**Six-axis industrial robot arm for rental cells**

**Who and why**
- A firm rents robot cells to small factories for machine tending and packing. Each arm moves site several times a year, meets new operators and gets knocked.
- Outside cables get snagged, and repairs on site cost more than the rent brings in.

**What it must do**
- Carry 10 kg, tool included, at 1,422 mm reach to the wrist centre.
- Allow load torques of 22 N m at J4 and J5, and 9.8 N m at J6.
- Ranges, J1 to J6: ±170°; 160° forward and 60° back; 80° down and 160° up; ±180°; ±140°; ±360°.
- Speeds, J1 to J6: 200, 200, 200, 375, 375 and 600°/s.
- Repeat within ±0.05 mm.
- Hold its pose when power fails.

**Limits**
- At most 160 kg, for the firm's site hoists.
- At most 420 mm wide when upright, to fit between the cell's guards.
- IP65, against dust and hose-down.
- No robot cable outside. A 12 mm bundle of tool lines must pass through the wrist.
- Grease changes at least 4,000 hours apart, without dismantling.
- A run-away into the end of travel must not break a main part.

**What it fits**
- Pedestal: top 320 mm square, four M16 holes on 240 x 240 mm. Connections may overhang the back.
- Tools: ISO 9409-1-40-4-M6.
- Existing cabinet: drives for 220 V servo motors, one size 16 B connector at the arm, 72 pins of 10 A.
- Customer services up to the forearm: 18 signal lines and one 8 mm air line.

**Volume and cost**
- 800 a year.
- Factory cost at most €9,000, without cabinet or tool.

The designer's answer:

**What full stretch asks**

The worst pose is the arm stretched out level. I split the reach into 150 mm of shoulder offset, a 600 mm upper arm and a forearm 670 mm long on a 50 mm offset: 150 + 600 + √(670² + 50²) = 1,422 mm. The flange lies another 100 mm out, so 10 kg there loads J2 with 10 × 9.81 × 1.37 = 134 N m. The arm's own links load it far more. With my estimate of their masses, J2 holds about 411 N m. That decides the metal: every link beyond J2 has to be aluminium, since the same sections in iron would weigh over two and a half times as much. The shoulder is aluminium too, to save mass.

The 22 N m at J5 means that 10 kg may sit 224 mm from the wrist centre, or 124 mm beyond the flange.

**Where motors and loom go**

A one-sided arm, with the motors bare on its other side, has less to cast. But J2's motor and reducer are 190 mm long in line. Hung outside a cheek that stands 115 mm out, they would reach 305 mm from the arm's middle plane, and I have 210. So the shoulder is a fork, and this drive lies inside the upper arm's barrel, between the cheeks. The reducer carries the far side and a floating 100 x 125 mm ball bearing carries the near side. That near side is a hollow trunnion, which gives the loom its way through the joint.

The elbow repeats this. J3's motor can't sit in line with its reducer without standing far outside the covers, so it lies across the arm below the joint and drives by a toothed belt. J1's motor stands upright beside the axis, on a 20-tooth pinion and a 72-tooth gear. This leaves the centre open for fourteen lines, about 34 mm across, in a 40 mm liner.

The loom is gripped on both sides of J1 to J4, so the free lengths take the twist. J1 has 500 mm for 170°, or 340° a metre, in cable rated for 360.

**Six drives**

Plain gear trains have too much play for ±0.05 mm. J1 to J3 get cycloidal reducers, which take shock well. J4 to J6 get strain wave gears, which are light and can be hollow.

J1 carries no weight, only inertia: about 55 kg m² at full stretch, of which the payload is 10 × 1.52² = 23. At 9 rad/s² that asks 500 N m, before the rotor's share, of a 1,200 N m peak. For J2 the motor gives 4.8 × 121 = 581 N m, but the reducer is rated at 412, so the reducer sets the limit. J3 holds about 140 N m of 220. J4 needs about 23 of 51, J5 about 23 of 24, and J6 9.8 of 21.

J4 turns on one crossed roller bearing, 80 x 120 mm. With the load at its outermost it carries about 126 N m of tilt at rest. When J2 accelerates at 9 rad/s² the payload feels 9.8 + 1.5 × 9 = 23 m/s², so the tilt stays under 126 × 23 / 9.8 = 300 N m. I estimate that the bearing runs at up to 410. When the brakes alone stop the arm it gets 443, and standing it bears 2,060. At the root of the neck's journal, 80 mm outside and 68 inside, 300 N m makes 12.5 MPa; cast A356-T6 bears about 60 in fatigue, so even a threefold notch passes. Twenty M3 screws clamp the outer ring.

**A wrist with a hole through it**

The simple wrist has J6's motor in line with the flange, but that blocks the middle. I put both wrist motors in the forearm, each on its own belt, and turn J6's drive through a pair of mitre gears. A tube of 14 mm bore then runs from the flange to the wrist's back, and tool lines leave through windows in the forearm's sides. The price is a gear pair running at 10 m/s (39 mm pitch diameter at 5,000 rpm). It needs a grease room, sealed from the belts.

**Sand, sheet and a few moulds**

At 800 a year a die for a 785 mm upper arm is hard to pay back within €9,000, so links and covers are sand castings. They get 1.2° of draft and about 2 mm of stock or more on the links' milled faces, and most of their surface stays as cast. The sides of the upper arm's waist are 9 mm thick. The base is grey iron with an 8 mm drum: it loads no axis, and 160 kg allows it. One forearm cover, turned over, serves both sides.

The pedestal's screws lie 170 mm from the axis. A drum of 140 mm radius with a 150 mm rim leaves a 24 mm screw head 8 mm clear of the rim, so a short hex key reaches it under the shoulder's overhang.

Motor plates, clamps and brackets are laser-cut steel. Hubs, trunnions and sleeves are turned. Four identical trunnion liners an arm make 3,200 a year, enough for an injection mould, while the single loom guards are printed in nylon. Flat gaskets are die cut 1 mm thick and squeezed to 0.8. The two on the upper arm follow a ramp, so they are moulded.

**Hitting the end**

J1 has a steel dog whose finger bends. J2 and J3 meet bushes on solid steel posts, pressed through 25 mm of the far cheeks. J2's nylon bush crushes over 9 mm at about 45 kN, which takes 400 J against an estimated 380 in a run-away. It is then replaced. But the drive's push can add 8 kN × 9 mm = 72 J, so the bush has to be thicker.

**Building it and opening it again**

J1's reducer and gear go into the shoulder, and the shoulder onto the base. J2's drive is built on the bench and slid into the arm. The arm is lowered into the fork, then hub and trunnion go in from outside. Elbow, neck, forearm and wrist follow. Each link's loom is laid in loose as the link is built, and clamps and most covers come last.

The loom is in three parts, which meet at twelve in-line connectors under the near shoulder cover and six under the elbow cover. A torn wrist loom is therefore changed alone. Motors J1 and J3 to J6 come out under a cover. J2's doesn't: the arm must be slung and lifted out of its fork. The width forces that. Can your workshop do it, off site?

**Against the brief**

- Reach: met, 1,422 mm.
- Payload: to be tested at the flange, since J2 has no margin there (411 of 412 N m, by estimate). To be tested with the load 124 mm further out too: J2 then needs about 423 N m at full stretch. The 412 is a mean over the cycle, not a limit on one pose, and at 423 throughout the reducer would still last (412 / 423)^(10/3) = 92% of its rated life. The mean of the hardest cycle, with its starts and the weight of the parts added below, has to be worked out. If it passes 412, J2 needs a larger reducer, and perhaps a larger barrel.
- Load torques: met at rest at J4, 23 of 51 N m, and at J6, 9.8 of 21. Not shown at J5, the tightest, at an estimated 23 of 24 N m before the drag of its seals: its mean has to be worked out too, and above 24 it needs a larger reducer.
- Speeds: met on motor speed. J4 asks the most, 62.5 × 81.6 = 5,100 rpm of 6,000.
- Ranges: met but for J3. With J4 turned a quarter, the controller must stop J3 about 5° short of 80° down. Is 75° enough for your cells?
- Repeatability: to be tested.
- Holding without power: met while the belts are whole, missed if one breaks. J3 has the least in hand, 3.8 × 121.5 = 460 N m of brake against about 152. Its brake acts through the belt, so a broken belt lets the forearm fall. J3 needs a second brake that closes without current, on its reducer's input shaft, and a switch that cuts this current when the belt breaks. The far arm cover has to grow for it. The brake's size, its fixing and its lines have to be worked out, and so has whether J4 to J6 need the same.
- Mass: met, 130 kg nominal. My sum of the pieces is nearer 137, so the first arm gets weighed.
- Width: met, 379 mm over the screws on the shoulder covers. To be worked out at the far arm cover: it stands 171 mm from the middle plane now, and J3's second brake may push it and its screws out to 210 at most.
- Pedestal: met, the foot is 288 x 284 mm.
- Flange: met, four M6 on 40 mm and a 50 mm spigot.
- Cabinet: met, with 66 of 72 pins used.
- Customer services: met, 18 lines at a socket and 8 mm air at a union on top of the forearm.
- Cables inside: met. Tool lines: met, 14 mm bore.
- IP65: to be tested.
- Knocks and moves: to be tested, on the 3.5 mm cast covers first.
- Grease: missed at J4 until a trial shows that the old grease leaves. The elbow has a port on each side, since a single one would let the grease be topped up but not flushed. Both lie 34 mm above J4's axis, so whether the grease below it and inside the gear's thin cup goes with the rest has to be tried. To be tested elsewhere: I plan 5,000 hours for the wrist and 20,000 for the cycloidal units, through ports. J1's outlets and the ports of J2 and J3 lie under the hood and the far covers. If taking those off is dismantling to you, the ports have to be led outside.
- Run-away: to be tested at J1 to J3, at J2 with the thicker bush. Missed at J4, which has no hard stop, so a run-away can wind up and tear the wrist's loom. J5 and J6 have none either. J4 needs a trailing stop, since a fixed one can't allow ±180°, and J5 a fixed one; J6 can only wind up tool lines. The blow that each stop takes has to be worked out, and where J5's can stand clear of the tool lines. The first castings are also X-rayed for voids.
- Cost: not costed; the parts have to be priced against the €9,000. Sand castings, servo motors with standard flanges, belts and the shared forearm cover serve it.

The model that follows doesn't have J3's second brake yet, with its switch and larger cover, nor the stops for J4 and J5, nor J2's thicker bush. It can't be released until all of them are in, the cost and the mean torques of J2 and J5 are known, and you have answered on J3's range, the grease ports and J2's motor.

design.py (build123d, millimetres) builds the pieces and their assembly, and ends with product, the parts list, where each made piece names the folder of its shop programs. Its other words: bodies: what moves as one, the first standing still; joins: how the copies of a body hold; joints: a tree, each at 0 in the pose drawn; couples: gears, screws, belts and cables; cables: drawn only; order: each copy with the way it comes from, and how far; show: about six seconds of the product at work; stands: false if it is held, hung or bolted down; mounted: what a wall, door or bench holds; yearly: how many are made in a year; spec: the ratings, loads, sizes and flows of such a product; drives: what moves each axis; tools: tool points with their payload. Part 1 of 5:

FILE: design.py
"""Six-axis industrial robot arm: 10 kg, 1,422 mm reach, enclosed motors and harness, hollow wrist."""
import math
from dataclasses import dataclass
from functools import cache

from build123d import *


# ---------------------------------------------------------------- axes
# J1 stands on the origin, the arm points along -x. J2 and J3 are driven from the far side (+y); the harness passes them on the near side (-y).
SHOULDER_OFFSET, SHOULDER_HEIGHT = 150, 460
ARM_LENGTH, ELBOW_OFFSET, FOREARM_LENGTH, WRIST_LENGTH = 600, 50, 670, 100
J2 = (-SHOULDER_OFFSET, SHOULDER_HEIGHT)

# Where each link's own origin lies: the arm's on J2, the elbow's on J3, the forearm's and the wrist's on J5.
GROUND = Location()
ARM = Pos(-SHOULDER_OFFSET, 0, SHOULDER_HEIGHT)
ELBOW = ARM * Pos(0, 0, ARM_LENGTH)
WRIST = ELBOW * Pos(-FOREARM_LENGTH, 0, ELBOW_OFFSET)

# ---------------------------------------------------------------- shop sizes
DRAFT = 0.021  # 1.2 degrees
STOCK = 2  # machining stock on castings
EDGE_BREAK = 0.3  # on milled edges that a hand meets
FIT, WIDE_FIT, CLOSE_FIT = 0.04, 0.14, 0.02  # comes off a pilot's diameter; where it only centres a seal or a ring; where it lines up two bearings
TIGHT_SEAT = 0.02  # comes off the seat of a bearing's outer ring (N7)
LEAD = 0.5  # lead-in chamfer
GASKET, GASKET_GAP = 1, 0.8  # free and squeezed
CORD, THIN_CORD, THICK_CORD, CRUSH = 1.5, 1, 2, 1.4  # O-rings lie in the lead-in of a seat, which is so many cords wide: 18 % squeeze, 80 % fill
# A trunnion slides into its bearing and floats in its seat, so that it lines up with the reducer before its screws are tightened.
# Its ring is thick, and its lead-in allows for the float: 15 to 21 % squeeze wherever the trunnion settles.
TRUNNION_FLOAT = 0.2
TRUNNION_LEAD = CRUSH * THICK_CORD - TRUNNION_FLOAT / 2
COVER_WALL = 3.5
PITCH = {3: 0.5, 4: 0.7, 5: 0.8, 6: 1, 8: 1.25, 10: 1.5, 12: 1.75, 16: 1.5}
CLEARANCE = {3: 3.4, 4: 4.5, 5: 5.5, 6: 6.6, 8: 9, 10: 11, 12: 13}
CAP_HEAD = {3: (5.5, 2.5), 4: (7, 3), 5: (8.5, 4), 6: (10, 5), 8: (13, 6), 10: (16, 8), 12: (18, 10)}  # ISO 4762: head, key
# A flange's pilot centres it, so its dowel is a diamond pin, which only clocks it. The round half is bonded into one piece; the head stands in the other, and bears on two lands,
# each a quarter of its diameter wide. They let the hole lie 0.08 nearer to the pilot or further from it, and the pilot's play comes on top.
DOWEL_LENGTH, DOWEL_LAND = {4: 10, 6: 16}, 0.25
SUBTRACT, INTERSECT = Mode.SUBTRACT, Mode.INTERSECT
CENTRE = (0, 0)
ON_FLOOR = (Align.CENTER, Align.CENTER, Align.MIN)


# ---------------------------------------------------------------- places and outlines
# A side is a way along an axis ("+Y"); a place is the two other coordinates in their order; a level is the one along it.
def spot(side, place, level):
    point = list(place)
    point.insert("XYZ".index(side[1]), level)
    return Vector(*point)


def sign(side):
    return 1 if side[0] == "+" else -1


def facing(side, place=CENTRE, level=0):
    """A frame on that spot whose z points to that side."""
    return Location(Plane(spot(side, place, level), x_dir=spot(side, (1, 0), 0), z_dir=spot(side, CENTRE, sign(side))))


def polar(radius, angle, centre=CENTRE):
    return (centre[0] + radius * math.cos(math.radians(angle)), centre[1] + radius * math.sin(math.radians(angle)))


def bolt_circle(diameter, count, start=0, centre=CENTRE):
    return [polar(diameter / 2, start + 360 * k / count, centre) for k in range(count)]


def corners(half_u, half_v, centre=CENTRE):
    return [(centre[0] + a * half_u, centre[1] + b * half_v) for a, b in ((-1, -1), (1, -1), (1, 1), (-1, 1))]


def rounded_box(u0, v0, u1, v1, radius):
    return [(u, v, radius) for u, v in corners((u1 - u0) / 2 - radius, (v1 - v0) / 2 - radius, ((u0 + u1) / 2, (v0 + v1) / 2))]


def crowned_box(u0, v0, u1, v1, radius):
    """A rounded box whose top and bottom fall away from the middle, for draft."""
    a, b, c, d = rounded_box(u0, v0, u1, v1, radius)
    middle, fall = (u0 + u1) / 2, 0.03 * (b[0] - a[0]) / 2
    moved = lambda circle, rise: (circle[0], circle[1] + rise, radius)
    return [moved(a, fall), (middle, a[1], radius), moved(b, fall), moved(c, -fall), (middle, c[1], radius), moved(d, -fall)]


def crossways(circles):
    """The same outline with u and v exchanged."""
    return [(v, u, r) for u, v, r in circles[::-1]]


def band(circles, inset=0):
    """An outline is a band drawn anticlockwise round circles (u, v, radius); a negative radius is a hollow.
    Gives its arcs, set in by inset, as (centre, radius, first angle, sweep). Straight lines join them."""
    normals = []
    for (u0, v0, r0), (u1, v1, r1) in zip(circles, circles[1:] + circles[:1]):
        normals.append(math.degrees(math.atan2(v1 - v0, u1 - u0) - math.acos((r0 - r1) / math.hypot(u1 - u0, v1 - v0))))
    arcs = []
    for (u, v, r), before, after in zip(circles, normals[-1:] + normals[:-1], normals):
        sweep = (after - before) % 360 if r > 0 else -((before - after) % 360)
        radius, centre = r - inset, (u, v)
        if r > 0 and radius < 1:
            centre, radius = polar((radius - 1) / math.cos(math.radians(sweep / 2)), before + sweep / 2, centre), 1
        arcs.append((centre, radius, before, sweep))
    return arcs


def outline(side, level, circles, inset=0):
    arcs = [[spot(side, polar(r, first + sweep * k / 2, centre), level) for k in range(3)] for centre, r, first, sweep in band(circles, inset)]
    return Wire([edge for arc, after in zip(arcs, arcs[1:] + arcs[:1]) for edge in (Edge.make_three_point_arc(*arc), Edge.make_line(arc[2], after[0]))])


def on_outline(circles, inset, points):
    """The nearest places on an outline."""
    wire = outline("+Z", 0, circles, inset)
    return [(round(p.X, 1), round(p.Y, 1)) for p in (wire.closest_points(Vertex(*point, 0))[0] for point in points)]


# ---------------------------------------------------------------- bodies
def prism(side, circles, start, end, inset=0):
    return Solid.extrude(Face(outline(side, start, circles, inset)), spot(side, CENTRE, end - start))


def lofted(side, rows, ruled=False):
    """A body through rows of (level, circles, inset)."""
    return Solid.make_loft([outline(side, *row) for row in rows], ruled)


def tapered(side, circles, start, end, inset=0, slope=DRAFT):
    return lofted(side, [(start, circles, inset), (end, circles, inset + slope * abs(end - start))], ruled=True)


def drawn(circles, reach, inset=0):
    """A side outline carried to both sides of the parting at y = 0, with draft."""
    return lofted("+Y", [(y, circles, inset + DRAFT * abs(y)) for y in (-reach, 0, reach)], ruled=True)


def turned(profile, side="+Z", place=CENTRE):
    """A body of revolution from (radius, level) corners."""
    wire = Wire.make_polygon([spot(side, (place[0] + r, place[1]), level) for r, level in profile])
    return Solid.revolve(Face(wire), 360, Axis(spot(side, place, 0), spot(side, CENTRE, 1)))


def rod(side, place, diameter, start, end, tip=None):
    """A round boss or core; tip is its diameter at the end if it tapers."""
    return turned([(0, start), (diameter / 2, start), ((tip or diameter) / 2, end), (0, end)], side, place)


def drawn_rod(place, diameter, reach):
    """A round body across the parting, with draft to both sides."""
    r = diameter / 2
    return turned([(0, -reach), (r - DRAFT * reach, -reach), (r, 0), (r - DRAFT * reach, reach), (0, reach)], "+Y", place)


def block(x0, y0, z0, x1, y1, z1):
    return Solid.make_box(x1 - x0, y1 - y0, z1 - z0, Plane((x0, y0, z0)))


def both_sides(shape):
    return [shape, shape.mirror(Plane.XZ)]


def under(height, top, wall):
    """A row's height in the room under a cover, which is open past the seat."""
    return height * (top - wall + 1) / top - 1 if wall else height


def crown(side, circles, seat, rows, wall=0):
    """A cover's skin over its seat, from rows of (height, inset); with wall, the room under it."""
    return lofted(side, [(seat + sign(side) * under(h, rows[-1][0], wall), circles, inset + wall) for h, inset in rows])


def stepped(outside, inside=()):
    """A turned profile with lead-in chamfers. outside and inside are (diameter, from, to) steps along z."""
    def run(steps, way):
        points = [p for d, a, b in steps for p in ((d / 2, a), (d / 2, b))]
        out = []
        for k, (r, z) in enumerate(points):
            other = points[k + 1 if k % 2 else k - 1][0] if 0 < k < len(points) - 1 else r - way * 9
            lead = min(LEAD, 0.4 * abs(other - r))
            edge = [(r - way * lead, z), (r, z + (-lead if k % 2 else lead))]
            out += edge[::-1 if k % 2 else 1] if (r - other) * way > 0 else [(r, z)]
        return out
    return run(outside, 1) + (run(inside, -1)[::-1] if inside else [(0, outside[-1][2]), (0, outside[0][1])])


# ---------------------------------------------------------------- machined features
@dataclass(frozen=True)
class Skim:
    """A face, milled flat over a box of (u0, v0, u1, v1)."""
    name: str
    side: str
    level: float
    box: tuple
    stock: float = STOCK + 1

    def solids(self):
        u0, v0, u1, v1 = self.box
        return [prism(self.side, rounded_box(u0 - 9, v0 - 9, u1 + 9, v1 + 9, 1), self.level, self.level + sign(self.side) * 30)]


@dataclass(frozen=True)
class Pocket:
    """An outline sunk from top to floor; width, if given, is how far in from it there is metal."""
    name: str
    side: str
    circles: list
    top: float
    floor: float
    width: float = 0

    def solids(self):
        return [prism(self.side, self.circles, self.floor, self.top + sign(self.side) * 3)]


@dataclass(frozen=True)
class Bore:
    """A round seat from top to floor, with a lead-in; cored is the diameter that is open before it."""
    name: str
    side: str
    place: tuple
    d: float
    top: float
    floor: float
    cored: float = 0
    lead: float = LEAD

    def solids(self):
        way, r = sign(self.side), self.d / 2
        mouth = [(r, self.top - way * self.lead), (r + self.lead, self.top)] if self.lead else [(r, self.top)]
        return [turned([(0, self.floor), (r, self.floor), *mouth, (0, self.top)], self.side, self.place)]


@dataclass(frozen=True)
class Spigot:
    """A round outside, from top down to floor, with a lead-in."""
    name: str
    side: str
    place: tuple
    d: float
    top: float
    floor: float
    width: float = 16

    def solids(self):
        way, r = sign(self.side), self.d / 2
        return [turned([(r, self.floor), (r + self.width, self.floor), (r + self.width, self.top), (r - LEAD, self.top), (r, self.top - way * LEAD)], self.side, self.place)]


@dataclass(frozen=True)
class Holes:
    """Holes that start at level: "drill", "ream" or "tap" (d is then the thread). sink is a counterbore (diameter, height) above level."""
    name: str
    side: str
    places: list
    level: float
    kind: str
    d: float
    depth: float
    sink: tuple = ()
    runout: float = 1  # drilled beyond the reach of a reamer or a tap
    swing: float = 0  # degrees that a jig's holes are turned about the piece's y axis

    @property
    def drill(self):
        return {"tap": round((self.d - PITCH.get(self.d, 0)) / 0.05) * 0.05, "ream": self.d - 0.2, "drill": self.d}[self.kind]

    @property
    def drilled(self):
        return self.depth + {"tap": max(2.5 * PITCH.get(self.d, 0), self.runout), "ream": self.runout, "drill": 0}[self.kind]

    def solid(self):
        r, core = self.d / 2, self.drill / 2
        mouth = [(0, self.sink[1]), (self.sink[0] / 2, self.sink[1]), (self.sink[0] / 2, 0)] if self.sink else [(0, 0)]
        if not self.depth:
            return turned([*mouth, (0, 0)])
        step = [(core, -level) for level in sorted({self.depth, self.drilled}) if core < r]
        return turned([*mouth, (r, 0), (r, -self.depth), *step, (0, -self.drilled - core * math.tan(math.radians(20)))])

    def frames(self, lift=0):
        return [Rot(0, self.swing, 0) * facing(self.side, place, self.level + sign(self.side) * lift) for place in self.places]

    def solids(self):
        hole = self.solid()
        return [frame * hole for frame in self.frames()]

    def threads(self):
        return [{"male": False, "d": self.d, "pitch": PITCH[self.d], "from": list(f.position), "to": list((f * Pos(0, 0, -self.depth)).position)} for f in self.frames()]


def machine(cuts):
    """Takes the features from the piece that is being built: faces, then seats, then holes."""
    for kinds in ((Skim, Pocket, Spigot), Bore, Holes):
        if tools := [solid for cut in cuts if isinstance(cut, kinds) for solid in cut.solids()]:
            add(tools, mode=SUBTRACT)


def through(name, places, level, screw, length, sink=0):
    return Holes(name, "+Z", places, level - sink, "drill", CLEARANCE[screw], length - sink + 1, (CAP_HEAD[screw][0] + 0.5 + 0.5 * (screw > 3), sink + 0.5) if sink else ())


def dowel_hole(side, place, level, d, length=0):
    """Blind, or through that length."""
    return Holes("Dowel hole", side, [place], level, "ream", d, (length or DOWEL_LENGTH[d] / 2) + 1)


def zero_hole(side, place, level, sink=(), runout=0, depth=6):
    """J1 to J5 each have one on both their links: a gauge with two pins enters them when the axis is at zero. J6 is set by the tool flange's pin hole."""
    return Holes("Zero hole", side, [place], level, "ream", 4, depth - runout, sink, runout)


def post_seat(place, face):
    """A stop post is pressed through the far cheek, whose inner face is given, until its head lies on the outside."""
    top = face + POST_SEAT
    return [Bore("Post head seat", "+Y", place, POST_HEAD[0] + 2, top + STOCK + 1, top, lead=0), Bore("Post seat", "+Y", place, POST_SHANK, top, face - 2)]


J2_BUFFER_D, J3_BUFFER_D, POST_D, BUFFER_LENGTH = 50, 40, 24, 24
POST_SHANK, POST_SEAT, POST_HEAD, POST_ROOT, POST_BOSS = 32, 25, (36, 2), 2, 56
SIDES = (("-Y", -1), ("+Y", 1))


# ================================================================ base
FOOT, FOOT_THICK, FOOT_CORNER, ANCHOR_PITCH, ANCHOR_HOLE = 284, 16, 30, 240, 18
DRUM_R, DRUM_WALL, RIM_R, BASE_TOP = 140, 8, 150, 190
DECK_UNDER, DECK_TOP = 102, 116  # the J1 reducer stands on this deck
SKIRT_D, SKIRT_BOTTOM, J1_SEAL = 220, 160, (225, 250, 15)
SKIRT_SLEEVE = (SKIRT_D, J1_SEAL[0], 20)  # the seal's hard track
CARRIER_D, CARRIER_BOLTS, J1_DOWEL = 176, bolt_circle(136, 9), (-68, 0)
J1_TUBE_D, J1_TUBE_BOLTS = 50, bolt_circle(64, 4, 45)
J1_GREASE_WAY, J1_GREASE_LEVEL, GREASE_WAY_D = (-12, 57), 109, 7  # from the far side, along a rib in the deck and up into the reducer's foot
FLOOR_PLATE_D, FLOOR_PLATE_LEVEL, FLOOR_PLATE_BOLTS = 254, 8, bolt_circle(240, 6, 30)
BOX_FRONT, BOX_BACK, BOX_HALF, BOX_BOTTOM, BOX_TOP = 150, 203, 90, 10, 174
BOX_MIDDLE = (BOX_BOTTOM + BOX_TOP) / 2
BOX_OUTLINE = rounded_box(-BOX_HALF, BOX_BOTTOM, BOX_HALF, BOX_TOP, 12)
BOX_WINDOW = rounded_box(-62, 26, 62, 92, 12)
BOX_BOLTS = corners(72, 64, (0, BOX_MIDDLE))
ANCHORS = corners(ANCHOR_PITCH / 2, ANCHOR_PITCH / 2)
FOOT_OUTLINE = crossways(crowned_box(-FOOT / 2, -FOOT / 2 - 2, FOOT / 2, FOOT / 2 + 2, FOOT_CORNER))
TRANSPORT_BOSSES, TRANSPORT_FACE = [(-64, 36), (64, 36)], 141
# Grease is changed through ports in the base's far side, under the hood and under the far covers; the other plugs on base, shoulder and arm open the dry rooms for purging
PLUG_PAD, PLUG_PLACES = -143, [(-36, 38), (0, 38), (36, 38)]
STOP_THICK, STOP_BLOCK_ANGLE, STOP_BLOCK_R = 15, 18, 10  # J1's stop block is let into the rim; its seat runs out through the rim's edge
STOP_BLOCK_BOLTS, STOP_BLOCK_MOUTH = ([polar(radius, way * STOP_BLOCK_ANGLE) for way in (-1, 1)] for radius in (139, RIM_R + 4))
STOP_BLOCK_LEVEL, STOP_BLOCK_HOLLOW, STOP_BLOCK_PLAY = BASE_TOP - STOP_THICK, 128.8, 0.15
STOP_BLOCK_SEAT = [*[(*place, STOP_BLOCK_R + STOP_BLOCK_PLAY) for place in (STOP_BLOCK_BOLTS[0], *STOP_BLOCK_MOUTH, STOP_BLOCK_BOLTS[1])], (*CENTRE, STOP_BLOCK_PLAY - STOP_BLOCK_HOLLOW)]
BASE_EARTH = Holes("Earth lead screw", "-Z", [polar(50, 20)], DECK_UNDER, "tap", 5, 9)

BASE_DOWELS = Holes("Dowel holes", "-Z", corners(92, 130), -5, "ream", 8, 27)
BASE_VENTS = Holes("Air holes", "+Z", bolt_circle(206, 8, 22.5), 122, "drill", 7, 24)
BASE_PLUGS = Holes("Purge ports", "-X", PLUG_PLACES, PLUG_PAD - 1, "tap", 8, 20)
J1_INLET = Holes("J1 grease inlet", "+Y", [(J1_GREASE_WAY[0], J1_GREASE_LEVEL)], DRUM_R, "tap", 8, 12, runout=DRUM_R - 14 - J1_GREASE_WAY[1])
BASE_JIG_HOLES = [BASE_DOWELS, BASE_VENTS, BASE_PLUGS, J1_INLET, zero_hole("+Y", (0, 183), RIM_R),
                  *[Holes("Transport holes", side, TRANSPORT_BOSSES, way * TRANSPORT_FACE, "tap", 10, 13) for side, way in SIDES]]
BASE_CUTS = [
    Skim("Foot", "-Z", 0, (-148, -143, 153, 143), 5.5),
    Bore("Floor plate recess", "-Z", CENTRE, FLOOR_PLATE_D + 2, 0, FLOOR_PLATE_LEVEL, 220),
    Bore("Underside of the deck", "-Z", CENTRE, 168, DECK_UNDER - STOCK, DECK_UNDER, 40, 0),
    Bore("Cable tube seat", "-Z", CENTRE, J1_TUBE_D, DECK_UNDER, DECK_TOP + STOCK + 1, 40, CRUSH * CORD),
    Holes("Floor plate screws", "-Z", FLOOR_PLATE_BOLTS, FLOOR_PLATE_LEVEL, "tap", 4, 12),
    Holes("Cable tube screws", "-Z", J1_TUBE_BOLTS, DECK_UNDER, "tap", 4, 10),
    Holes("Reducer screws", "-Z", CARRIER_BOLTS, DECK_UNDER, "drill", CLEARANCE[10], 20),
    BASE_EARTH,
    Holes("Anchor holes", "-Z", ANCHORS, 0, "drill", ANCHOR_HOLE, 22),
    Skim("Rim", "+Z", BASE_TOP, (-RIM_R, -RIM_R, RIM_R + 6, RIM_R), 5.5),
    Bore("Seal seat", "+Z", CENTRE, J1_SEAL[1], BASE_TOP, BASE_TOP - J1_SEAL[2], 232, 1),
    Bore("Reducer seat", "+Z", CENTRE, CARRIER_D, DECK_TOP + 4, DECK_TOP, 40, 1),
    dowel_hole("+Z", J1_DOWEL, DECK_TOP, 6),
    Holes("Grease way", "+Z", [J1_GREASE_WAY], DECK_TOP, "drill", GREASE_WAY_D, DECK_TOP - J1_GREASE_LEVEL + 3),
    Pocket("Stop block seat", "+Z", STOP_BLOCK_SEAT, BASE_TOP, STOP_BLOCK_LEVEL),
    Holes("Stop screws", "+Z", STOP_BLOCK_BOLTS, STOP_BLOCK_LEVEL, "tap", 8, 16),
    Holes("Washer seats", "+Z", ANCHORS, FOOT_THICK - 0.5, "drill", 0, 0, (32, 3)),
    Skim("Box face", "+X", BOX_FRONT, (-BOX_HALF - 2, 0, BOX_HALF + 2, BASE_TOP), 5.5),
    Holes("Box screws", "+X", BOX_BOLTS, BOX_FRONT, "tap", 5, 11),
]


@cache
def base_skin():
    with BuildPart() as skin:
        add(turned([(0, -6), (DRUM_R, -6), (DRUM_R, 146), (DRUM_R + 2, 155), (RIM_R, 166), (RIM_R, 196), (0, 196)]))
        add(drawn(rounded_box(-FOOT, -12, FOOT, FOOT_THICK + 3, 4), FOOT / 2 + 1) & prism("+Z", FOOT_OUTLINE, -9, 30))
        add(drawn(rounded_box(90, BOX_BOTTOM - 2, BOX_FRONT + 4, BOX_TOP + 2, 4), BOX_HALF) & prism("+X", rounded_box(-BOX_HALF - 1, BOX_BOTTOM - 3, BOX_HALF + 1, BOX_TOP + 3, 14), 80, 160))
        add([half for place in TRANSPORT_BOSSES for half in both_sides(rod("+Y", place, 40, 105, TRANSPORT_FACE, 30))])
        add(drawn(rounded_box(PLUG_PAD, 27, -118, 49, 3), 48) & prism("+X", rounded_box(-47, 26, 47, 50, 11), -150, -110))
        add(drawn(rounded_box(-170, -STOCK - 3, 170, BASE_TOP + STOCK + 3, 2), RIM_R + 2), mode=INTERSECT)
    return skin.part


@cache
def base_room():
    inner = DRUM_R - DRUM_WALL
    with BuildPart() as room:
        add(turned([(0, -12), (111, -12), (111, 15), (inner - 6, 19), (inner, 25), (inner, 96), (inner - 6, DECK_UNDER + 1), (82, DECK_UNDER + 1), (78, DECK_UNDER - STOCK), (21, DECK_UNDER - STOCK),
                    (21, DECK_TOP + STOCK), (84, DECK_TOP + STOCK), (86, DECK_TOP + 4), (93, DECK_TOP + 4), (97, 113), (inner - 6, 113), (inner, 119), (inner, 160), (inner - 6, 168), (117, 170), (117, 202), (0, 202)]))
        add(prism("+X", BOX_WINDOW, 60, BOX_FRONT + 12))
        add(rod("+Y", J1_INLET.places[0], 17, CARRIER_D / 2 - 8, DRUM_R), mode=SUBTRACT)
    return room.part


@cache
def make_base():
    with BuildPart() as base:
        add(base_skin())
        add(base_room(), mode=SUBTRACT)
        machine(BASE_CUTS + BASE_JIG_HOLES)
    return base.part


# ================================================================ shoulder
SHOULDER_BOTTOM, BOWL_TOP, HUMP_TOP, MOTOR_DECK = 192, 245, 332, 250
SHOULDER_GAP, SHOULDER_SEAT, SHOULDER_PAD, SHOULDER_R = 115, 140, 129, 106
FLARE = [(RIM_R, SHOULDER_BOTTOM), (157, 215), (170, BOWL_TOP), (182, 275), (203, 315), (226, 345), (256, 372), (296, 395), (345, 415)]  # radius about J1, height
SHOULDER_BACK = (-205, 280, 289)
CHEEK_OUTLINE = [(-163, 220, 8), (74, 220, 8), SHOULDER_BACK, (*J2, SHOULDER_R), (-323, 268, -151)]
# The cover's rim, where the cheek's outline and the flare meet its seat
CHEEK_FOOTPRINT = [(-92, 253, 6), (74, 253, 6), (*SHOULDER_BACK[:2], SHOULDER_BACK[2] - 4), (*J2, SHOULDER_R - 4), (-178, 398, 40), (-353, 131, -278)]
CHEEK_POCKET = [(-78, 270, 10), (60, 270, 10), (*SHOULDER_BACK[:2], SHOULDER_BACK[2] - 15), (*J2, SHOULDER_R - 15), (-440, 60, -402)]
SHOULDER_COVER_BOLTS = [(-38, 252), (38, 252), *on_outline(CHEEK_FOOTPRINT, 5, [(-150, 345), (-248, 428), (-220, 525), (-120, 550), (-20, 490), (50, 395), (80, 310)])]
HUB_PILOT, HUB_BOLTS, HUB_DOWEL = 130, bolt_circle(148, 10), (0, 74)
TRUNNION_PILOT, TRUNNION_BOLTS = 110, bolt_circle(123, 16, 11.25)
J1_CASE_D, J1_CASE_BOLTS = 182, bolt_circle(202, 12, 15)
J1_MODULE, J1_PINION_TEETH, J1_GEAR_TEETH = 2, 20, 72
J1_MOTOR = (J1_MODULE * (J1_PINION_TEETH + J1_GEAR_TEETH) / 2, 0)
J1_MOTOR_BOLTS = bolt_circle(145, 4, 45, J1_MOTOR)
J1_BEARING, J1_BEARING_LEVEL, J1_TUBE_SEAL = (65, 85, 10), 226, (50, 62, 7)
TOWER = [(-16, -50, 37), (118, -34, 54), (100, 0, 73), (118, 34, 54), (-16, 50, 37), (-17, 0, 37)]
TOWER_RELIEFS, TOWER_RELIEF_LEVEL = [(141, -44.5), (141, 44.5)], MOTOR_DECK + 6  # room for the corners of the motor's flange
HOOD_BOLTS = on_outline(TOWER, 6, [(-49, -70), (50, -90), (160, -75), (160, 75), (50, 90), (-49, 70)])
FORK_FLOOR = [(-215, 234, 4), (-168, 247, 4), (-46, 222, -116), (230, HUMP_TOP + 16, 8), (230, 600, 8), (-300, 600, 8), (-300, 238, 8)]
HUMP_ROOM = [(-140, 249, 9), (61, 249, 9), (59, 308, 9), (-52, 217, 100)]
J2_BUFFERS = [polar(131, -77.5, J2), polar(152, 26, J2)]
EAR = [(-75, 470, 14), (-22, 478, 14), (-22, 535, 18), (-75, 535, 14)]
POST_EAR = [(-60, 430, 14), (20, 430, 14), (-5, 527, 26), (-90, 539, 14)]  # the far ear, which bears a stop post
J1_DOG_BOLTS, J1_DOG_SEAT, J1_DOG_TOP, J1_DOG_ROOM = [(-28, 232), (28, 232)], -153, 244, 52
SHOULDER_CLAMP, SHOULDER_RACK_PLACE, CHEEK_FLOOR = (-30, 336), (-29, 433.5), 124
SHOULDER_RACK_BOLTS = [(-20, 12), (20, 12)]
HARNESS_WINDOW = [(-44, 277, 14), (10, 277, 14), (10, 308, 14), (-48, 308, 14)]
CLAMP_PITCH = 66
CLAMP_BOLTS = [(-CLAMP_PITCH / 2, 0), (CLAMP_PITCH / 2, 0)]


def about(places, centre):
    return [(u + centre[0], v + centre[1]) for u, v in places]


SHOULDER_VENT = Holes("Purge port", "-Y", [(-124, 262)], -106, "tap", 8, 12, (14, 30))
SHOULDER_PORT = Holes("Purge port", "+Z", [(-122, 0)], 302, "tap", 8, 22, (14, 14))
GEAR_PORTS = Holes("J1 grease ports", "+Z", [(-10, -58), (-10, 58)], MOTOR_DECK + STOCK, "tap", 8, 28)
SHOULDER_JIG_HOLES = [
    Holes("Reducer screws", "-Z", J1_CASE_BOLTS, SKIRT_BOTTOM, "tap", 8, 18),
    Holes("Stop dog screws", "-X", J1_DOG_BOLTS, J1_DOG_SEAT, "tap", 12, 23),
    zero_hole("-X", (127, SHOULDER_HEIGHT), -SHOULDER_OFFSET - SHOULDER_R + 2.5),
    Holes("Motor screws", "+Z", J1_MOTOR_BOLTS, MOTOR_DECK, "tap", 8, 15),
]
SHOULDER_CUTS = [
    Bore("Skirt", "-Z", CENTRE, SKIRT_D + 10, SKIRT_BOTTOM - 5.5, SKIRT_BOTTOM, 166, 0),
    Spigot("Sleeve seat", "-Z", CENTRE, SKIRT_D - WIDE_FIT, SKIRT_BOTTOM, SHOULDER_BOTTOM, 56),
    Bore("Reducer seat", "-Z", CENTRE, J1_CASE_D, SKIRT_BOTTOM, 201, 176, CRUSH * CORD),
    Bore("Bearing seat", "-Z", CENTRE, J1_BEARING[1] + CLOSE_FIT, J1_BEARING_LEVEL, J1_BEARING_LEVEL + J1_BEARING[2], 54),  # H7: the ring slides in with the reducer
    Bore("Relief for the inner ring", "-Z", CENTRE, 78, J1_BEARING_LEVEL + J1_BEARING[2], J1_BEARING_LEVEL + J1_BEARING[2] + 1.5, 54, 0),
    Pocket("Hood seat", "+Z", rounded_box(-62, -98, 186, 98, 12), HUMP_TOP + 5, HUMP_TOP),
    Pocket("Motor pad", "+Z", [(0, 0, 35), *[(u, v, 27.5) for u, v in corners(40, 40, J1_MOTOR)]], TOWER_RELIEF_LEVEL + 1, MOTOR_DECK),
    Bore("Motor pilot", "+Z", J1_MOTOR, 110, MOTOR_DECK, MOTOR_DECK - 6, 48, CRUSH * CORD),
    Bore("Tube seal seat", "+Z", CENTRE, J1_TUBE_SEAL[1], MOTOR_DECK, MOTOR_DECK - 9, 54),
    Holes("Hood screws", "+Z", HOOD_BOLTS, HUMP_TOP, "tap", 4, 9),
    *[cut for side, way in SIDES for cut in (
        Pocket("Cover seat", side, [(-125, BOWL_TOP + 11, 11), (100, BOWL_TOP + 11, 11), (*SHOULDER_BACK[:2], SHOULDER_BACK[2] + 6), (*J2, SHOULDER_R + 6)], way * (SHOULDER_SEAT + STOCK), way * SHOULDER_SEAT, 90 if way > 0 else 60),
        Bore("Flange pad", side, J2, 170, way * (SHOULDER_PAD + STOCK), way * SHOULDER_PAD, 100, 0),
        Holes("Cover screws", side, SHOULDER_COVER_BOLTS, way * SHOULDER_SEAT, "tap", 4, 10))],
    Bore("Hub seat", "+Y", J2, HUB_PILOT, SHOULDER_PAD, SHOULDER_GAP - 1, 104, CRUSH * CORD),
    Holes("Hub screws", "+Y", about(HUB_BOLTS, J2), SHOULDER_PAD, "tap", 8, 17),
    dowel_hole("+Y", *about([HUB_DOWEL], J2), SHOULDER_PAD, 6),
    *[cut for place in J2_BUFFERS for cut in post_seat(place, SHOULDER_GAP)],
    zero_hole("+Y", (0, 198), RIM_R, (7, 5), 1),
    Bore("Trunnion seat", "-Y", J2, TRUNNION_PILOT, -SHOULDER_PAD, -SHOULDER_GAP + 1, 104, TRUNNION_LEAD),
    Holes("Trunnion screws", "-Y", about(TRUNNION_BOLTS, J2), -SHOULDER_PAD, "tap", 5, 16),
    Holes("Clamp screws", "-Y", about(CLAMP_BOLTS, SHOULDER_CLAMP), -CHEEK_FLOOR, "tap", 5, 11),
    Holes("Bracket screws", "-Y", about(SHOULDER_RACK_BOLTS, SHOULDER_RACK_PLACE), -CHEEK_FLOOR, "tap", 5, 11),
    Pocket("Stop dog seat", "-Z", rounded_box(-190, -J1_DOG_ROOM, J1_DOG_SEAT, J1_DOG_ROOM, 11), SHOULDER_BOTTOM, J1_DOG_TOP + 1),
    *[Holes("Transport holes", side, [(-26, 222), (26, 222)], way * 168, "tap", 8, 9) for side, way in SIDES],
    SHOULDER_VENT, SHOULDER_PORT,
]


def flare(inset=0, bottom=SHOULDER_BOTTOM - 6):
    """The bell about J1 from which bowl, cheeks and covers rise."""
    curve = Edge.make_spline([Vector(r - inset, 0, z) for r, z in FLARE])
    (r0, z0), (r1, z1) = FLARE[0], FLARE[-1]
    rest = [(r1 - inset, z1), (r1 - inset, 600), (0, 600), (0, bottom), (r0 - inset, bottom), (r0 - inset, z0)]
    lines = [Edge.make_line((a[0], 0, a[1]), (b[0], 0, b[1])) for a, b in zip(rest, rest[1:])]
    return Solid.revolve(Face(Wire([curve, *lines])), 360, Axis.Z)


def buffer_relief(wall=0):
    """The hump is hollowed for J2's front buffer, and for drawing it off its post."""
    return rod("+Y", J2_BUFFERS[0], J2_BUFFER_D + 5 + 2 * wall, SHOULDER_GAP - 2 * BUFFER_LENGTH - 3 - wall, SHOULDER_GAP + wall)


@cache
def shoulder_gap():
    return prism("+Y", FORK_FLOOR, -SHOULDER_GAP, SHOULDER_GAP).fuse(buffer_relief())


@cache
def shoulder_skin():
    with BuildPart() as skin:
        add(drawn(CHEEK_OUTLINE, SHOULDER_SEAT + STOCK))
        add(drawn(EAR, 135))
        add(tapered("+Y", POST_EAR, SHOULDER_GAP - 1, SHOULDER_SEAT + STOCK))
        add(drawn(rounded_box(-190, SHOULDER_BOTTOM - 5, 190, BOWL_TOP + 2.5, 2), 175))
        add(prism("+Z", TOWER, 215, HUMP_TOP + 6) & drawn(rounded_box(-60, 200, 190, HUMP_TOP + 4, 2), 90))
        add(flare(), mode=INTERSECT)
        add(shoulder_gap(), mode=SUBTRACT)
        add(drawn([(-149, 196, 7), (-130, 196, 7), (-130, 231, 7), (-153, 229, 7)], 31))
        add(rod("+Z", CENTRE, SKIRT_D + 2 * STOCK, SKIRT_BOTTOM - 6, SHOULDER_BOTTOM) & drawn(rounded_box(-120, SKIRT_BOTTOM - 4.5, 120, 200, 2), 115))
        add(both_sides(tapered("+Y", rounded_box(-42, 206, 42, 238, 9), 135, 168, slope=0.12)))
    return skin.part


@cache
def shoulder_pockets():
    """The cheeks' pockets, which the pattern forms."""
    with BuildPart() as pocket:
        add(tapered("+Y", CHEEK_POCKET, SHOULDER_SEAT + STOCK + 1, CHEEK_FLOOR, slope=0.05))
        add(rod("+Y", J2, 168, 120, SHOULDER_PAD + STOCK, 164), mode=SUBTRACT)
    far, near = both_sides(pocket.part)
    ribs = [tapered("+Y", [(*J2, 50), (*place, 36)], SHOULDER_GAP, SHOULDER_PAD + STOCK, slope=0.05) for place in J2_BUFFERS]
    return [far.cut(*ribs, rod("+Y", J2_BUFFERS[0], POST_BOSS + 2, SHOULDER_GAP, SHOULDER_SEAT + STOCK, POST_BOSS)), near]


@cache
def shoulder_room():
    with BuildPart() as room:
        add(turned([(0, 150), (88, 150), (88, 200), (136, 200), (143, 207), (148, 222), (142, 228), (52, 228), (50, J1_BEARING_LEVEL), (27, J1_BEARING_LEVEL), (27, 260), (0, 260)]))
        add([rod("+Z", place, 18, 229, 225, 15) for place in J1_MOTOR_BOLTS], mode=SUBTRACT)  # the holes stay blind
        add(rod("+Z", J1_MOTOR, 48, 215, 260))
        add(prism("+Z", TOWER, MOTOR_DECK + STOCK, HUMP_TOP + 12, 12))
        add([rod("+Z", place, 40, TOWER_RELIEF_LEVEL, HUMP_TOP + 12) for place in TOWER_RELIEFS])
        add((prism("+Y", HUMP_ROOM, -SHOULDER_GAP - 1, SHOULDER_GAP + 1) & flare(11)).cut(prism("+Z", TOWER, 230, MOTOR_DECK + STOCK, 11), rod("+Y", SHOULDER_VENT.places[0], 22, -130, -93)))
        add([block(J1_DOG_SEAT, -J1_DOG_ROOM, SHOULDER_BOTTOM, J1_DOG_SEAT + 11, J1_DOG_ROOM, J1_DOG_TOP + 7), buffer_relief(9)], mode=SUBTRACT)
        add([rod("+X", place, 26, J1_DOG_SEAT, J1_DOG_SEAT + 33, 22) for place in J1_DOG_BOLTS], mode=SUBTRACT)
        add(prism("+Y", HARNESS_WINDOW, -135, -20))
        add(rod("+Y", J2, 104, -135, 135))
    return room.part


@cache
def make_shoulder():
    with BuildPart() as shoulder:
        add(shoulder_skin())
        add(shoulder_pockets(), mode=SUBTRACT)
        add(shoulder_room(), mode=SUBTRACT)
        machine(SHOULDER_CUTS + SHOULDER_JIG_HOLES + [GEAR_PORTS])
    return shoulder.part


# ================================================================ upper arm
ARM_FACE, BARREL_R, BARREL_INNER, WAIST = 113, 104, 80, 83
FORK_GAP, FORK_PAD, FORK_SEAT, FORK_R = 104, 118, 145, 81
FORK_FRONT_SLOPE, FORK_BACK_SLOPE = 5.4, 4  # degrees
FORK_START, RAMP_FOOT, RAMP_HEAD, RAMP_R = 270, 296, 354, 30
J3 = (0, ARM_LENGTH)
HUMP = (28, 352, 76)
J3_BELT, J3_PULLEYS, BELT_PITCH = 620, (24, 36), 5  # HTD 5M
TRUNNION_BEARING, TRUNNION_SEAL = (100, 125, 13), (100, 125, 7)
ADAPTER_PILOT, ADAPTER_LEVEL, ADAPTER_BOLTS, ADAPTER_DOWEL = 168, 100, bolt_circle(180, 16), polar(90, 11.25)


def belt_span(length, teeth):
    """The distance between two pulleys that a belt gives."""
    a, b = (z * BELT_PITCH / math.pi for z in teeth)
    free = length - math.pi * (a + b) / 2
    return (free + math.sqrt(free ** 2 - 2 * (a - b) ** 2)) / 4


def fork_edge(way, z, radius):
    """A circle at height z that touches the front (-1) or back (1) edge of the fork."""
    slope = math.radians(FORK_BACK_SLOPE if way > 0 else FORK_FRONT_SLOPE)
    return (way * (FORK_R - radius) / math.cos(slope) + (ARM_LENGTH - z) * math.tan(slope), z, radius)


def fork_panel(bottom, radius):
    return [fork_edge(-1, bottom + radius, radius), fork_edge(1, bottom + radius, radius), (*J3, FORK_R)]


ARM_OUTLINE = [(0, 0, 94), fork_edge(1, 190, 260), (*J3, FORK_R), fork_edge(-1, 190, -230), (-84, 24, 8)]
FORK_POCKET = fork_panel(312, 40)
J3_MOTOR = (HUMP[0], round(ARM_LENGTH - math.sqrt(belt_span(J3_BELT, J3_PULLEYS) ** 2 - HUMP[0] ** 2), 1))
MOTOR_WINDOW = rounded_box(J3_MOTOR[0] - 42, J3_MOTOR[1] - 42, J3_MOTOR[0] + 42, J3_MOTOR[1] + 44, 14)
J3_PLATE_BOLTS = corners(48, 15, J3_MOTOR)
ARM_COVER_BOLTS = [*on_outline(fork_panel(FORK_START, 10), 8, [(-60, 400), (-70, 495), (-80, 590), (-48, 665), (48, 665), (80, 590), (90, 495), (95, 400)])]
ARM_COVER_TOE_BOLTS = [(-26, 279), (60, 279)]
ARM_COVER_RAMP_BOLTS, RAMP_SCREW_LEVEL, RAMP_SCREW_GRIP = on_outline(fork_panel(FORK_START, 10), 13, [(-40, 311), (90, 311)]), 96, 13
J3_BUFFER = polar(98, -67, J3)
ARM_CLAMP, FORK_FLOOR_LEVEL = (34, 432), FORK_GAP + 10  # the floor is thick enough to feed the ring round J3
RECESS_FLOOR, RECESS_LEVEL, RECESS_R, RECESS_HALF = -33, 420, 1000, 60  # the forearm folds into the arm's front at the end of J3's range
ARM_PAD = rounded_box(-24, 182, 70, 200, 8)
ARM_PAD_HOLES, WAIST_WALL = [(-10, 191), (56, 191)], 9
ARM_LUG, ARM_LUG_FACE = [(-35, 100, 8), (-21, 100, 8), (-26, 159, 8), (-45, 160, 8)], SHOULDER_GAP - 3  # it meets J2's buffers close to the cheek

# The barrel's port points at J2's axis, so that its drill starts square; it opens into the gap round the adapter.
ARM_PLUGS = [Holes("Purge port", "-X", [(91, 0)], -BARREL_R - 2, "tap", 8, 15, runout=8, swing=28), Holes("Purge port", "-X", [(126, 556)], -76, "tap", 8, 17)]
ARM_BRACKETS = [Holes("Bracket holes", side, ARM_PAD_HOLES, way * (WAIST + 8), "tap", 5, 20) for side, way in SIDES]
ARM_CLAMP_HOLES = [Holes("Clamp screws", side, about(CLAMP_BOLTS, ARM_CLAMP), way * FORK_FLOOR_LEVEL, "tap", 5, 13) for side, way in SIDES]
# The bracket holes and the far clamp holes also hold the casting for milling; those left unused are blanked.
ARM_JIG_HOLES = ARM_PLUGS + ARM_BRACKETS + ARM_CLAMP_HOLES + [zero_hole("-X", (106, 0), -BARREL_R - 0.5, depth=5), zero_hole("+Z", (0, 111), ARM_LENGTH + FORK_R - 2)]
ARM_BEARING_SEAT = Bore("Bearing seat", "-Y", CENTRE, TRUNNION_BEARING[1] - TIGHT_SEAT, -ARM_FACE, -ARM_FACE + 21, 116, 1)  # finished in one clamping with the adapter's seat
ARM_CUTS = [
    *[cut for side, way in SIDES for cut in (
        Bore("Barrel face", side, CENTRE, 2 * BARREL_R + 6, way * (ARM_FACE + STOCK), way * ARM_FACE, 110, 0),
        Bore("Flange pad", side, J3, 135, way * (FORK_PAD + STOCK), way * FORK_PAD, 104, 0),
        Holes("Flange screws", side, about(TRUNNION_BOLTS, J3), way * FORK_PAD, "tap", 5, 16),
        Holes("Cover screws", side, ARM_COVER_BOLTS, way * FORK_SEAT, "tap", 4, 10),
        Holes("Cover ramp screws", side, ARM_COVER_RAMP_BOLTS, way * RAMP_SCREW_LEVEL, "tap", 4, 10, (5, 9)),
        Holes("Cover toe screws", side, ARM_COVER_TOE_BOLTS, way * WAIST, "tap", 4, 12))],
    Bore("Adapter recess", "+Y", CENTRE, 192, ARM_FACE, ADAPTER_LEVEL, 162),
    Bore("Adapter seat", "+Y", CENTRE, ADAPTER_PILOT, ADAPTER_LEVEL, 74.5, 162, CRUSH * CORD),
    Holes("Adapter screws", "+Y", ADAPTER_BOLTS, ADAPTER_LEVEL, "tap", 6, 12),
    dowel_hole("+Y", ADAPTER_DOWEL, ADAPTER_LEVEL, 6),
    Pocket("Motor pad", "+Y", rounded_box(J3_MOTOR[0] - 55.5, J3_MOTOR[1] - 42, J3_MOTOR[0] + 55.5, J3_MOTOR[1] + 44, 25), FORK_PAD + STOCK, FORK_PAD, 22),
    Holes("Motor plate screws", "+Y", J3_PLATE_BOLTS, FORK_PAD, "tap", 5, 10),
    Bore("Reducer seat", "+Y", J3, TRUNNION_PILOT, FORK_PAD, FORK_GAP - 1, 104, CRUSH * CORD),
    *post_seat(J3_BUFFER, FORK_GAP),
    Bore("Trunnion seat", "-Y", J3, TRUNNION_PILOT, -FORK_PAD, 1 - FORK_GAP, 104, TRUNNION_LEAD),
    ARM_BEARING_SEAT,
]


RAMP_RUN = RAMP_R * math.tan(math.atan2(FORK_SEAT - WAIST, RAMP_HEAD - RAMP_FOOT) / 2)


def ramp_outline(start=FORK_START):
    """The arm seen from the front, (y, z): the waist widens to the fork along a ramp."""
    far = [(WAIST - 2, start + 2, 2), (WAIST + RAMP_R, RAMP_FOOT - RAMP_RUN, -RAMP_R), (FORK_SEAT - RAMP_R, RAMP_HEAD + RAMP_RUN, RAMP_R), (FORK_SEAT - 2, 720, 2)]
    return [*far, *[(-y, z, r) for y, z, r in far[::-1]]]


def ramp(lift=0, start=FORK_START):
    """The body inside the seats; lift sets them further out."""
    return prism("+X", ramp_outline(start), -120, 140, -lift)


@cache
def fork_gap():
    with BuildPart() as gap:
        add(prism("+X", rounded_box(-FORK_GAP, 358, FORK_GAP, 760, 34), -130, 150))
        add(rod("+Y", HUMP[:2], 2 * HUMP[2], -130, 130), mode=SUBTRACT)
    return gap.part

def recess(wall=0):
    """A shallow arc along the arm, with flanks at 45 degrees."""
    section = [(RECESS_FLOOR - 20, -RECESS_HALF, 20), (RECESS_FLOOR - 20, RECESS_HALF, 20), (RECESS_FLOOR - 70, RECESS_HALF + 50, 20), (RECESS_FLOOR - 70, -RECESS_HALF - 50, 20)]
    axis = Axis((RECESS_FLOOR - RECESS_R, 0, RECESS_LEVEL), (0, 1, 0))
    return Solid.revolve(Face(outline("+Z", RECESS_LEVEL, section, -wall)), 13, axis)


@cache
def arm_skin(stock=STOCK):
    edge = [(70, -0.5), (77, 2.5), (81, 6), (WAIST, 11)]
    with BuildPart() as skin:
        add(drawn(ARM_OUTLINE, FORK_SEAT + STOCK + 1))
        add(ramp(stock, FORK_START + stock).fuse(block(-120, -WAIST, -110, 140, WAIST, FORK_START + 6)), mode=INTERSECT)
        add(both_sides(block(-120, 70, -110, 140, 100, FORK_START).cut(lofted("+Y", [(y, ARM_OUTLINE, inset) for y, inset in edge], ruled=True))), mode=SUBTRACT)
        add([fork_gap(), recess()], mode=SUBTRACT)
        add(both_sides(turned([(0, 68), (88, 68), (BARREL_R - 3, BARREL_INNER - 2), (BARREL_R + 0.7, BARREL_INNER + 4), (BARREL_R, ARM_FACE + STOCK), (0, ARM_FACE + STOCK)], "+Y")))
        add(both_sides(tapered("+Y", ARM_PAD, WAIST - 1, WAIST + 8, slope=0.1)))
        add(tapered("+Y", ARM_LUG, 73, ARM_LUG_FACE, slope=0.025))
    return skin.part


@cache
def arm_pockets():
    with BuildPart() as pocket:
        add(tapered("+Y", FORK_POCKET, FORK_SEAT + STOCK + 1, FORK_FLOOR_LEVEL, 12, slope=0.025))
        add(rod("+Y", J3, 150, FORK_GAP, FORK_PAD + STOCK, 148), mode=SUBTRACT)
        add(block(-100, FORK_GAP, 290, 130, FORK_PAD + STOCK, J3_MOTOR[1] + 42), mode=SUBTRACT)
    far, near = both_sides(pocket.part)
    return [far.cut(rod("+Y", J3_BUFFER, POST_BOSS + 2, FORK_GAP, FORK_GAP + POST_SEAT + STOCK, POST_BOSS)), near]


@cache
def arm_room():
    wall = 7
    with BuildPart() as room:
        add(prism("+Y", [(14, 0, 80), ARM_OUTLINE[1], fork_edge(1, 340, 14), fork_edge(-1, 340, 14), ARM_OUTLINE[3]], -FORK_GAP, FORK_GAP, wall + 2))
        add(rod("+Y", HUMP[:2], 2 * (HUMP[2] - wall), -FORK_GAP, FORK_GAP) & block(-60, -120, 335, 86, 120, 450))
        add(ramp(-WAIST_WALL, -120), mode=INTERSECT)
        add(recess(wall), mode=SUBTRACT)
        add([boss for place in ARM_COVER_RAMP_BOLTS for boss in both_sides(rod("+Y", place, 16, RAMP_SCREW_LEVEL, RAMP_SCREW_LEVEL - 16, 14))], mode=SUBTRACT)  # the holes stay blind
        add(prism("+Y", ARM_LUG, WAIST - 2 * WAIST_WALL, WAIST, -14), mode=SUBTRACT)
        add(turned([(0, -125), (58, -125), (58, -88), (70, -88), (73, -97), (82, -97), (85.5, -90), (85.5, 73), (81, 80), (81, 125), (0, 125)], "+Y"))  # a groove cores out the ring round the bearing
        add(prism("+Y", MOTOR_WINDOW, -FORK_PAD - 6, FORK_PAD + 6))
        add(rod("+Y", J3, 104, -130, 130))
    return room.part


@cache
def arm_casting(stock=STOCK):
    with BuildPart() as casting:
        add(arm_skin(stock))
        add(arm_pockets(), mode=SUBTRACT)
        add(arm_room(), mode=SUBTRACT)
    return casting.part


@cache
def make_upper_arm():
    with BuildPart() as arm:
        add(arm_casting(0))
        machine(ARM_CUTS + ARM_JIG_HOLES)
    return arm.part


# ================================================================ elbow
ELBOW_FACE, ELBOW_BARREL_R, ELBOW_HALF, ELBOW_BOTTOM, ELBOW_TOP = FORK_GAP - 2, 73.5, 68, -96, 120
NOSE, ELBOW_BACK, BULKHEAD = -118, 78, 36
J4 = (0, ELBOW_OFFSET)
J4_BELT, SMALL_PULLEYS = 330, (20, 32)
J4_MOTOR = (0, round(ELBOW_OFFSET - belt_span(J4_BELT, SMALL_PULLEYS), 1))
J4_PLATE_BOLTS = corners(40, 15, J4_MOTOR)
J4_BEARING, J4_BEARING_LEVEL = (80, 120, 16), NOSE + 18  # crossed roller, between the neck's journal and the nose; the level of its back
# Each of its rings is clamped through a shim ring. They are picked at assembly, from 0.1 to 0.5 in steps of 0.025, so that the stack stands 0.02 to 0.045 proud
J4_SHIM, J4_INNER_SHIM, J4_OUTER_SHIM = 0.3, (J4_BEARING[0], 100), (100, J4_BEARING[1])
J4_SEAT_FLOOR = J4_BEARING_LEVEL + J4_SHIM
J4_FLANGE_D, J4_FLANGE_LEVEL, J4_FLANGE_BOLTS = 104, -56, bolt_circle(96, 12, 15)  # the flexspline's brim is screwed to a web
J4_WEB, SHAFT_BEARING = 10, (40, 52, 7)
NOSE_BOLTS = bolt_circle(127, 20, 9)  # all hold the bearing's cap; every fifth goes through the blue ring too
RING_BOLTS = NOSE_BOLTS[2::5]
J3_OUTPUT_D, J3_OUTPUT_LEVEL, J3_OUTPUT_BOLTS, J3_DOWEL, J3_SEAL = 94, 78, bolt_circle(70, 9), (-35, 0), (110, 125, 7)
SMALL_BEARING, J3_SEAL_LEVEL = (35, 47, 7), 93
J3_PILOT_D, J3_PILOT_NOSE = 40, (32, 7)
ELBOW_ROWS = [(NOSE - 4, -18.4, 118.4, 67), (NOSE + 8, -18.6, 118.4, 67), (-95, -19, 118.5, 67), (-60, -46, 119, 64), (-25, -79, ELBOW_TOP, 53), (5, -93, ELBOW_TOP, 41),
              (30, ELBOW_BOTTOM, ELBOW_TOP, 33), (55, ELBOW_BOTTOM, ELBOW_TOP, 29), (68, ELBOW_BOTTOM, ELBOW_TOP, 28.5), (ELBOW_BACK + 4, ELBOW_BOTTOM, ELBOW_TOP, 28)]  # x, bottom, top, corner
ELBOW_BARREL = [(34, (-9, 9), 89), (68, (-1.5, 1.5), 77), (88, CENTRE, ELBOW_BARREL_R + 0.7)]  # y, centre, radius
ELBOW_MOUTH = crowned_box(-ELBOW_HALF, ELBOW_BOTTOM, ELBOW_HALF, ELBOW_TOP, 28)
CHIN = [(-98, 40, -74), (-93, 47, -84), (-82, 52, -90.5), (-66, 54, -93.5), (-44, 55, -94.5), (-14, 55.5, -94.5), (20, 56, -93)]  # x, half width, bottom
ELBOW_COVER_BOLTS = on_outline(ELBOW_MOUTH, 5.5, [(-60, -90), (60, -90), (70, 12), (60, 114), (-60, 114), (-70, 12)])
J3_LUGS = (112, 193.5)  # degrees round J3
ELBOW_PAD = rounded_box(-45, ELBOW_TOP - 6, 25, ELBOW_TOP + 6, 3)
BULKHEAD_WINDOW = rounded_box(-56, -6, -25, 36, 12)  # the loom passes here, and J4's two lines come back through its twin on the far side
GUIDE_PAD, GUIDE_BOLTS = rounded_box(-26, 81, 26, 103, 8.5), [(-15, 92), (15, 92)]

CHIN_PORT = Holes("Purge port", "-X", [(0, -42)], -99, "tap", 8, 19)
ELBOW_PORTS = [Holes("J4 grease port", side, [(-72, 84)], way * 55, "tap", 6, 15, (12, 12), 8) for side, way in SIDES]
J4_PULLEY_LEVEL = BULKHEAD + 11
PULLEY_PORT = Holes("Key port", "+Z", [(J4_PULLEY_LEVEL + 6, 0)], ELBOW_TOP + 1, "tap", 8, 14)
ELBOW_PLUGS = [CHIN_PORT, PULLEY_PORT]
ELBOW_JIG_HOLES = [*ELBOW_PLUGS, zero_hole("+Z", (0, 95), ELBOW_BARREL_R + 0.5), zero_hole("+Z", (NOSE + 8, 0), ELBOW_TOP - 1)]
J4_FLANGE_HOLES = Holes("Flexspline screws", "-X", about(J4_FLANGE_BOLTS, J4), J4_FLANGE_LEVEL, "tap", 4, J4_WEB + 2)
J3_PILOT_SEAT = Bore("Pilot seat", "+Y", CENTRE, J3_PILOT_D, J3_OUTPUT_LEVEL, 57, 36)  # finished in one clamping with the bearing's seat
ELBOW_CUTS = [
    *[Skim("Barrel face", side, way * ELBOW_FACE, (-80, -80, 80, 80)) for side, way in SIDES],
    Bore("Bearing seat", "-Y", CENTRE, TRUNNION_BEARING[1] - TIGHT_SEAT, -ELBOW_FACE, -ELBOW_FACE + 21, 116, 1),
    Bore("Seal seat", "+Y", CENTRE, J3_SEAL[1], ELBOW_FACE, 90, 88, 1),
    Bore("Reducer recess", "+Y", CENTRE, J3_OUTPUT_D + 1, 90, J3_OUTPUT_LEVEL, 36, 0),
    J3_PILOT_SEAT,
    Holes("Reducer screws", "+Y", J3_OUTPUT_BOLTS, J3_OUTPUT_LEVEL, "tap", 8, 25),
    dowel_hole("+Y", J3_DOWEL, J3_OUTPUT_LEVEL, 6),
    Skim("Nose", "-X", NOSE, (-69, ELBOW_OFFSET - 69, 69, ELBOW_OFFSET + 69), 4),
    Bore("Main bearing seat", "-X", J4, J4_BEARING[1], NOSE, J4_SEAT_FLOOR, J4_FLANGE_D - 2 * STOCK),
    Bore("Flexspline seat", "-X", J4, J4_FLANGE_D, J4_SEAT_FLOOR, J4_FLANGE_LEVEL, 46),
    Bore("Relief for the diaphragm", "-X", J4, 88, J4_FLANGE_LEVEL, J4_FLANGE_LEVEL + 1, 46, 0),
    Bore("Shaft bearing seat", "-X", J4, SHAFT_BEARING[1] - TIGHT_SEAT, J4_FLANGE_LEVEL + 1, J4_FLANGE_LEVEL + 1 + SHAFT_BEARING[2], 46),
    Holes("Cap screws", "-X", about(NOSE_BOLTS, J4), NOSE, "tap", 3, 10),
    Skim("Cover seat", "+X", ELBOW_BACK, (-ELBOW_HALF, ELBOW_BOTTOM, ELBOW_HALF, ELBOW_TOP), 4),
    Pocket("Motor pad", "+X", rounded_box(-50, J4_MOTOR[1] - 33, 50, J4_MOTOR[1] + 35, 12), BULKHEAD + STOCK, BULKHEAD, 20),
    Bore("Bearing pad", "+X", J4, 60, BULKHEAD + STOCK, BULKHEAD, 42, 0),
    Bore("Bearing seat", "+X", J4, SMALL_BEARING[1] - TIGHT_SEAT, BULKHEAD, BULKHEAD - SMALL_BEARING[2], 42),
    Pocket("Guide pad", "+X", GUIDE_PAD, BULKHEAD + STOCK, BULKHEAD),
    Holes("Guide screws", "+X", GUIDE_BOLTS, BULKHEAD, "tap", 4, 12),
    Holes("Motor plate screws", "+X", J4_PLATE_BOLTS, BULKHEAD, "tap", 4, 12),
    Holes("Cover screws", "+X", ELBOW_COVER_BOLTS, ELBOW_BACK, "tap", 4, 10),
    *ELBOW_PORTS,
]


def elbow_body(inset=0):
    return lofted("+X", [(x, crowned_box(-ELBOW_HALF, bottom, ELBOW_HALF, top, r), inset) for x, bottom, top, r in ELBOW_ROWS])


def chin(rows, inset=0):
    return lofted("+X", [(x, crowned_box(-half, bottom, half, 40, half - 7), inset) for x, half, bottom in rows])


@cache
def elbow_skin():
    with BuildPart() as skin:
        add(elbow_body())
        add(chin(CHIN) & drawn(rounded_box(CHIN[0][0] + 0.1, -120, 40, 60, 2), 60))
        add(drawn(rounded_box(NOSE - 3.5, -110, ELBOW_BACK + 3.5, 140, 2), 72), mode=INTERSECT)
        add(both_sides(Solid.make_loft([Wire.make_circle(r, Plane(facing("+Y", place, y))) for y, place, r in ELBOW_BARREL])))
        add(both_sides(rod("+Y", CENTRE, 2 * ELBOW_BARREL[-1][2], ELBOW_BARREL[-1][0], ELBOW_FACE + STOCK, 2 * ELBOW_BARREL_R)))
        add([tapered("+Y", [(*polar(62, angle), 15), (*polar(84, angle), 12)], 30, 100, slope=0.025) for angle in J3_LUGS])
        add(drawn(ELBOW_PAD, 28))
    return skin.part


@cache
def elbow_room():
    with BuildPart() as room:
        add(elbow_body(7) & block(-82, -80, -110, BULKHEAD, 80, 140))
        add(elbow_body(10) & block(BULKHEAD + 1, -80, -110, ELBOW_BACK + 10, 80, 140))
        add(turned([(0, -75), (66, -75), (66, 84), (53, 84), (53, 72), (44, 72), (44, 58), (0, 58)], "+Y") & block(-80, -90, -80, BULKHEAD - 5, 90, 80))
        add(prism("+X", rounded_box(-34, -81.5, 34, 0, 16), -84, 0))
        add(prism("+X", rounded_box(-30, -70, 30, -12, 12), -89, 0))
        add(prism("+Z", rounded_box(-36, -20, 17, 20, 8), 100, ELBOW_TOP - 1.5))
        add(chin(CHIN[2:], 8))
        add(block(BULKHEAD - 10, -80, -110, BULKHEAD + STOCK, 80, 140), mode=SUBTRACT)
        add([rod("+X", J4, J4_FLANGE_D + 10, -90, J4_FLANGE_LEVEL + J4_WEB), block(-90, -80, 25, J4_FLANGE_LEVEL + J4_WEB, 80, 140)], mode=SUBTRACT)
        add(turned([(0, NOSE - 10), (J4_BEARING[1] / 2 - STOCK, NOSE - 10), (J4_BEARING[1] / 2 - STOCK, J4_BEARING_LEVEL - STOCK), (J4_FLANGE_D / 2 - STOCK, J4_BEARING_LEVEL - STOCK),
                    (J4_FLANGE_D / 2 - STOCK, J4_FLANGE_LEVEL - STOCK), (23, J4_FLANGE_LEVEL - STOCK), (23, -40), (0, -40)], "+X", J4))
        add(rod("+X", J4, 42, 0, BULKHEAD + 8))
        add(prism("+X", rounded_box(-32, J4_MOTOR[1] - 33, 32, J4_MOTOR[1] + 35, 6), 0, BULKHEAD + 8))
        add(both_sides(prism("+X", BULKHEAD_WINDOW, 0, BULKHEAD + 8)))
        add(turned([(0, -ELBOW_FACE - 8), (58, -ELBOW_FACE - 8), (58, -47), (0, -47)], "+Y"))
        add(turned([(0, 50), (18, 50), (18, J3_OUTPUT_LEVEL + STOCK), (44, J3_OUTPUT_LEVEL + STOCK), (44, 92), (59, 92), (59, ELBOW_FACE + 8), (0, ELBOW_FACE + 8)], "+Y"))
    return room.part
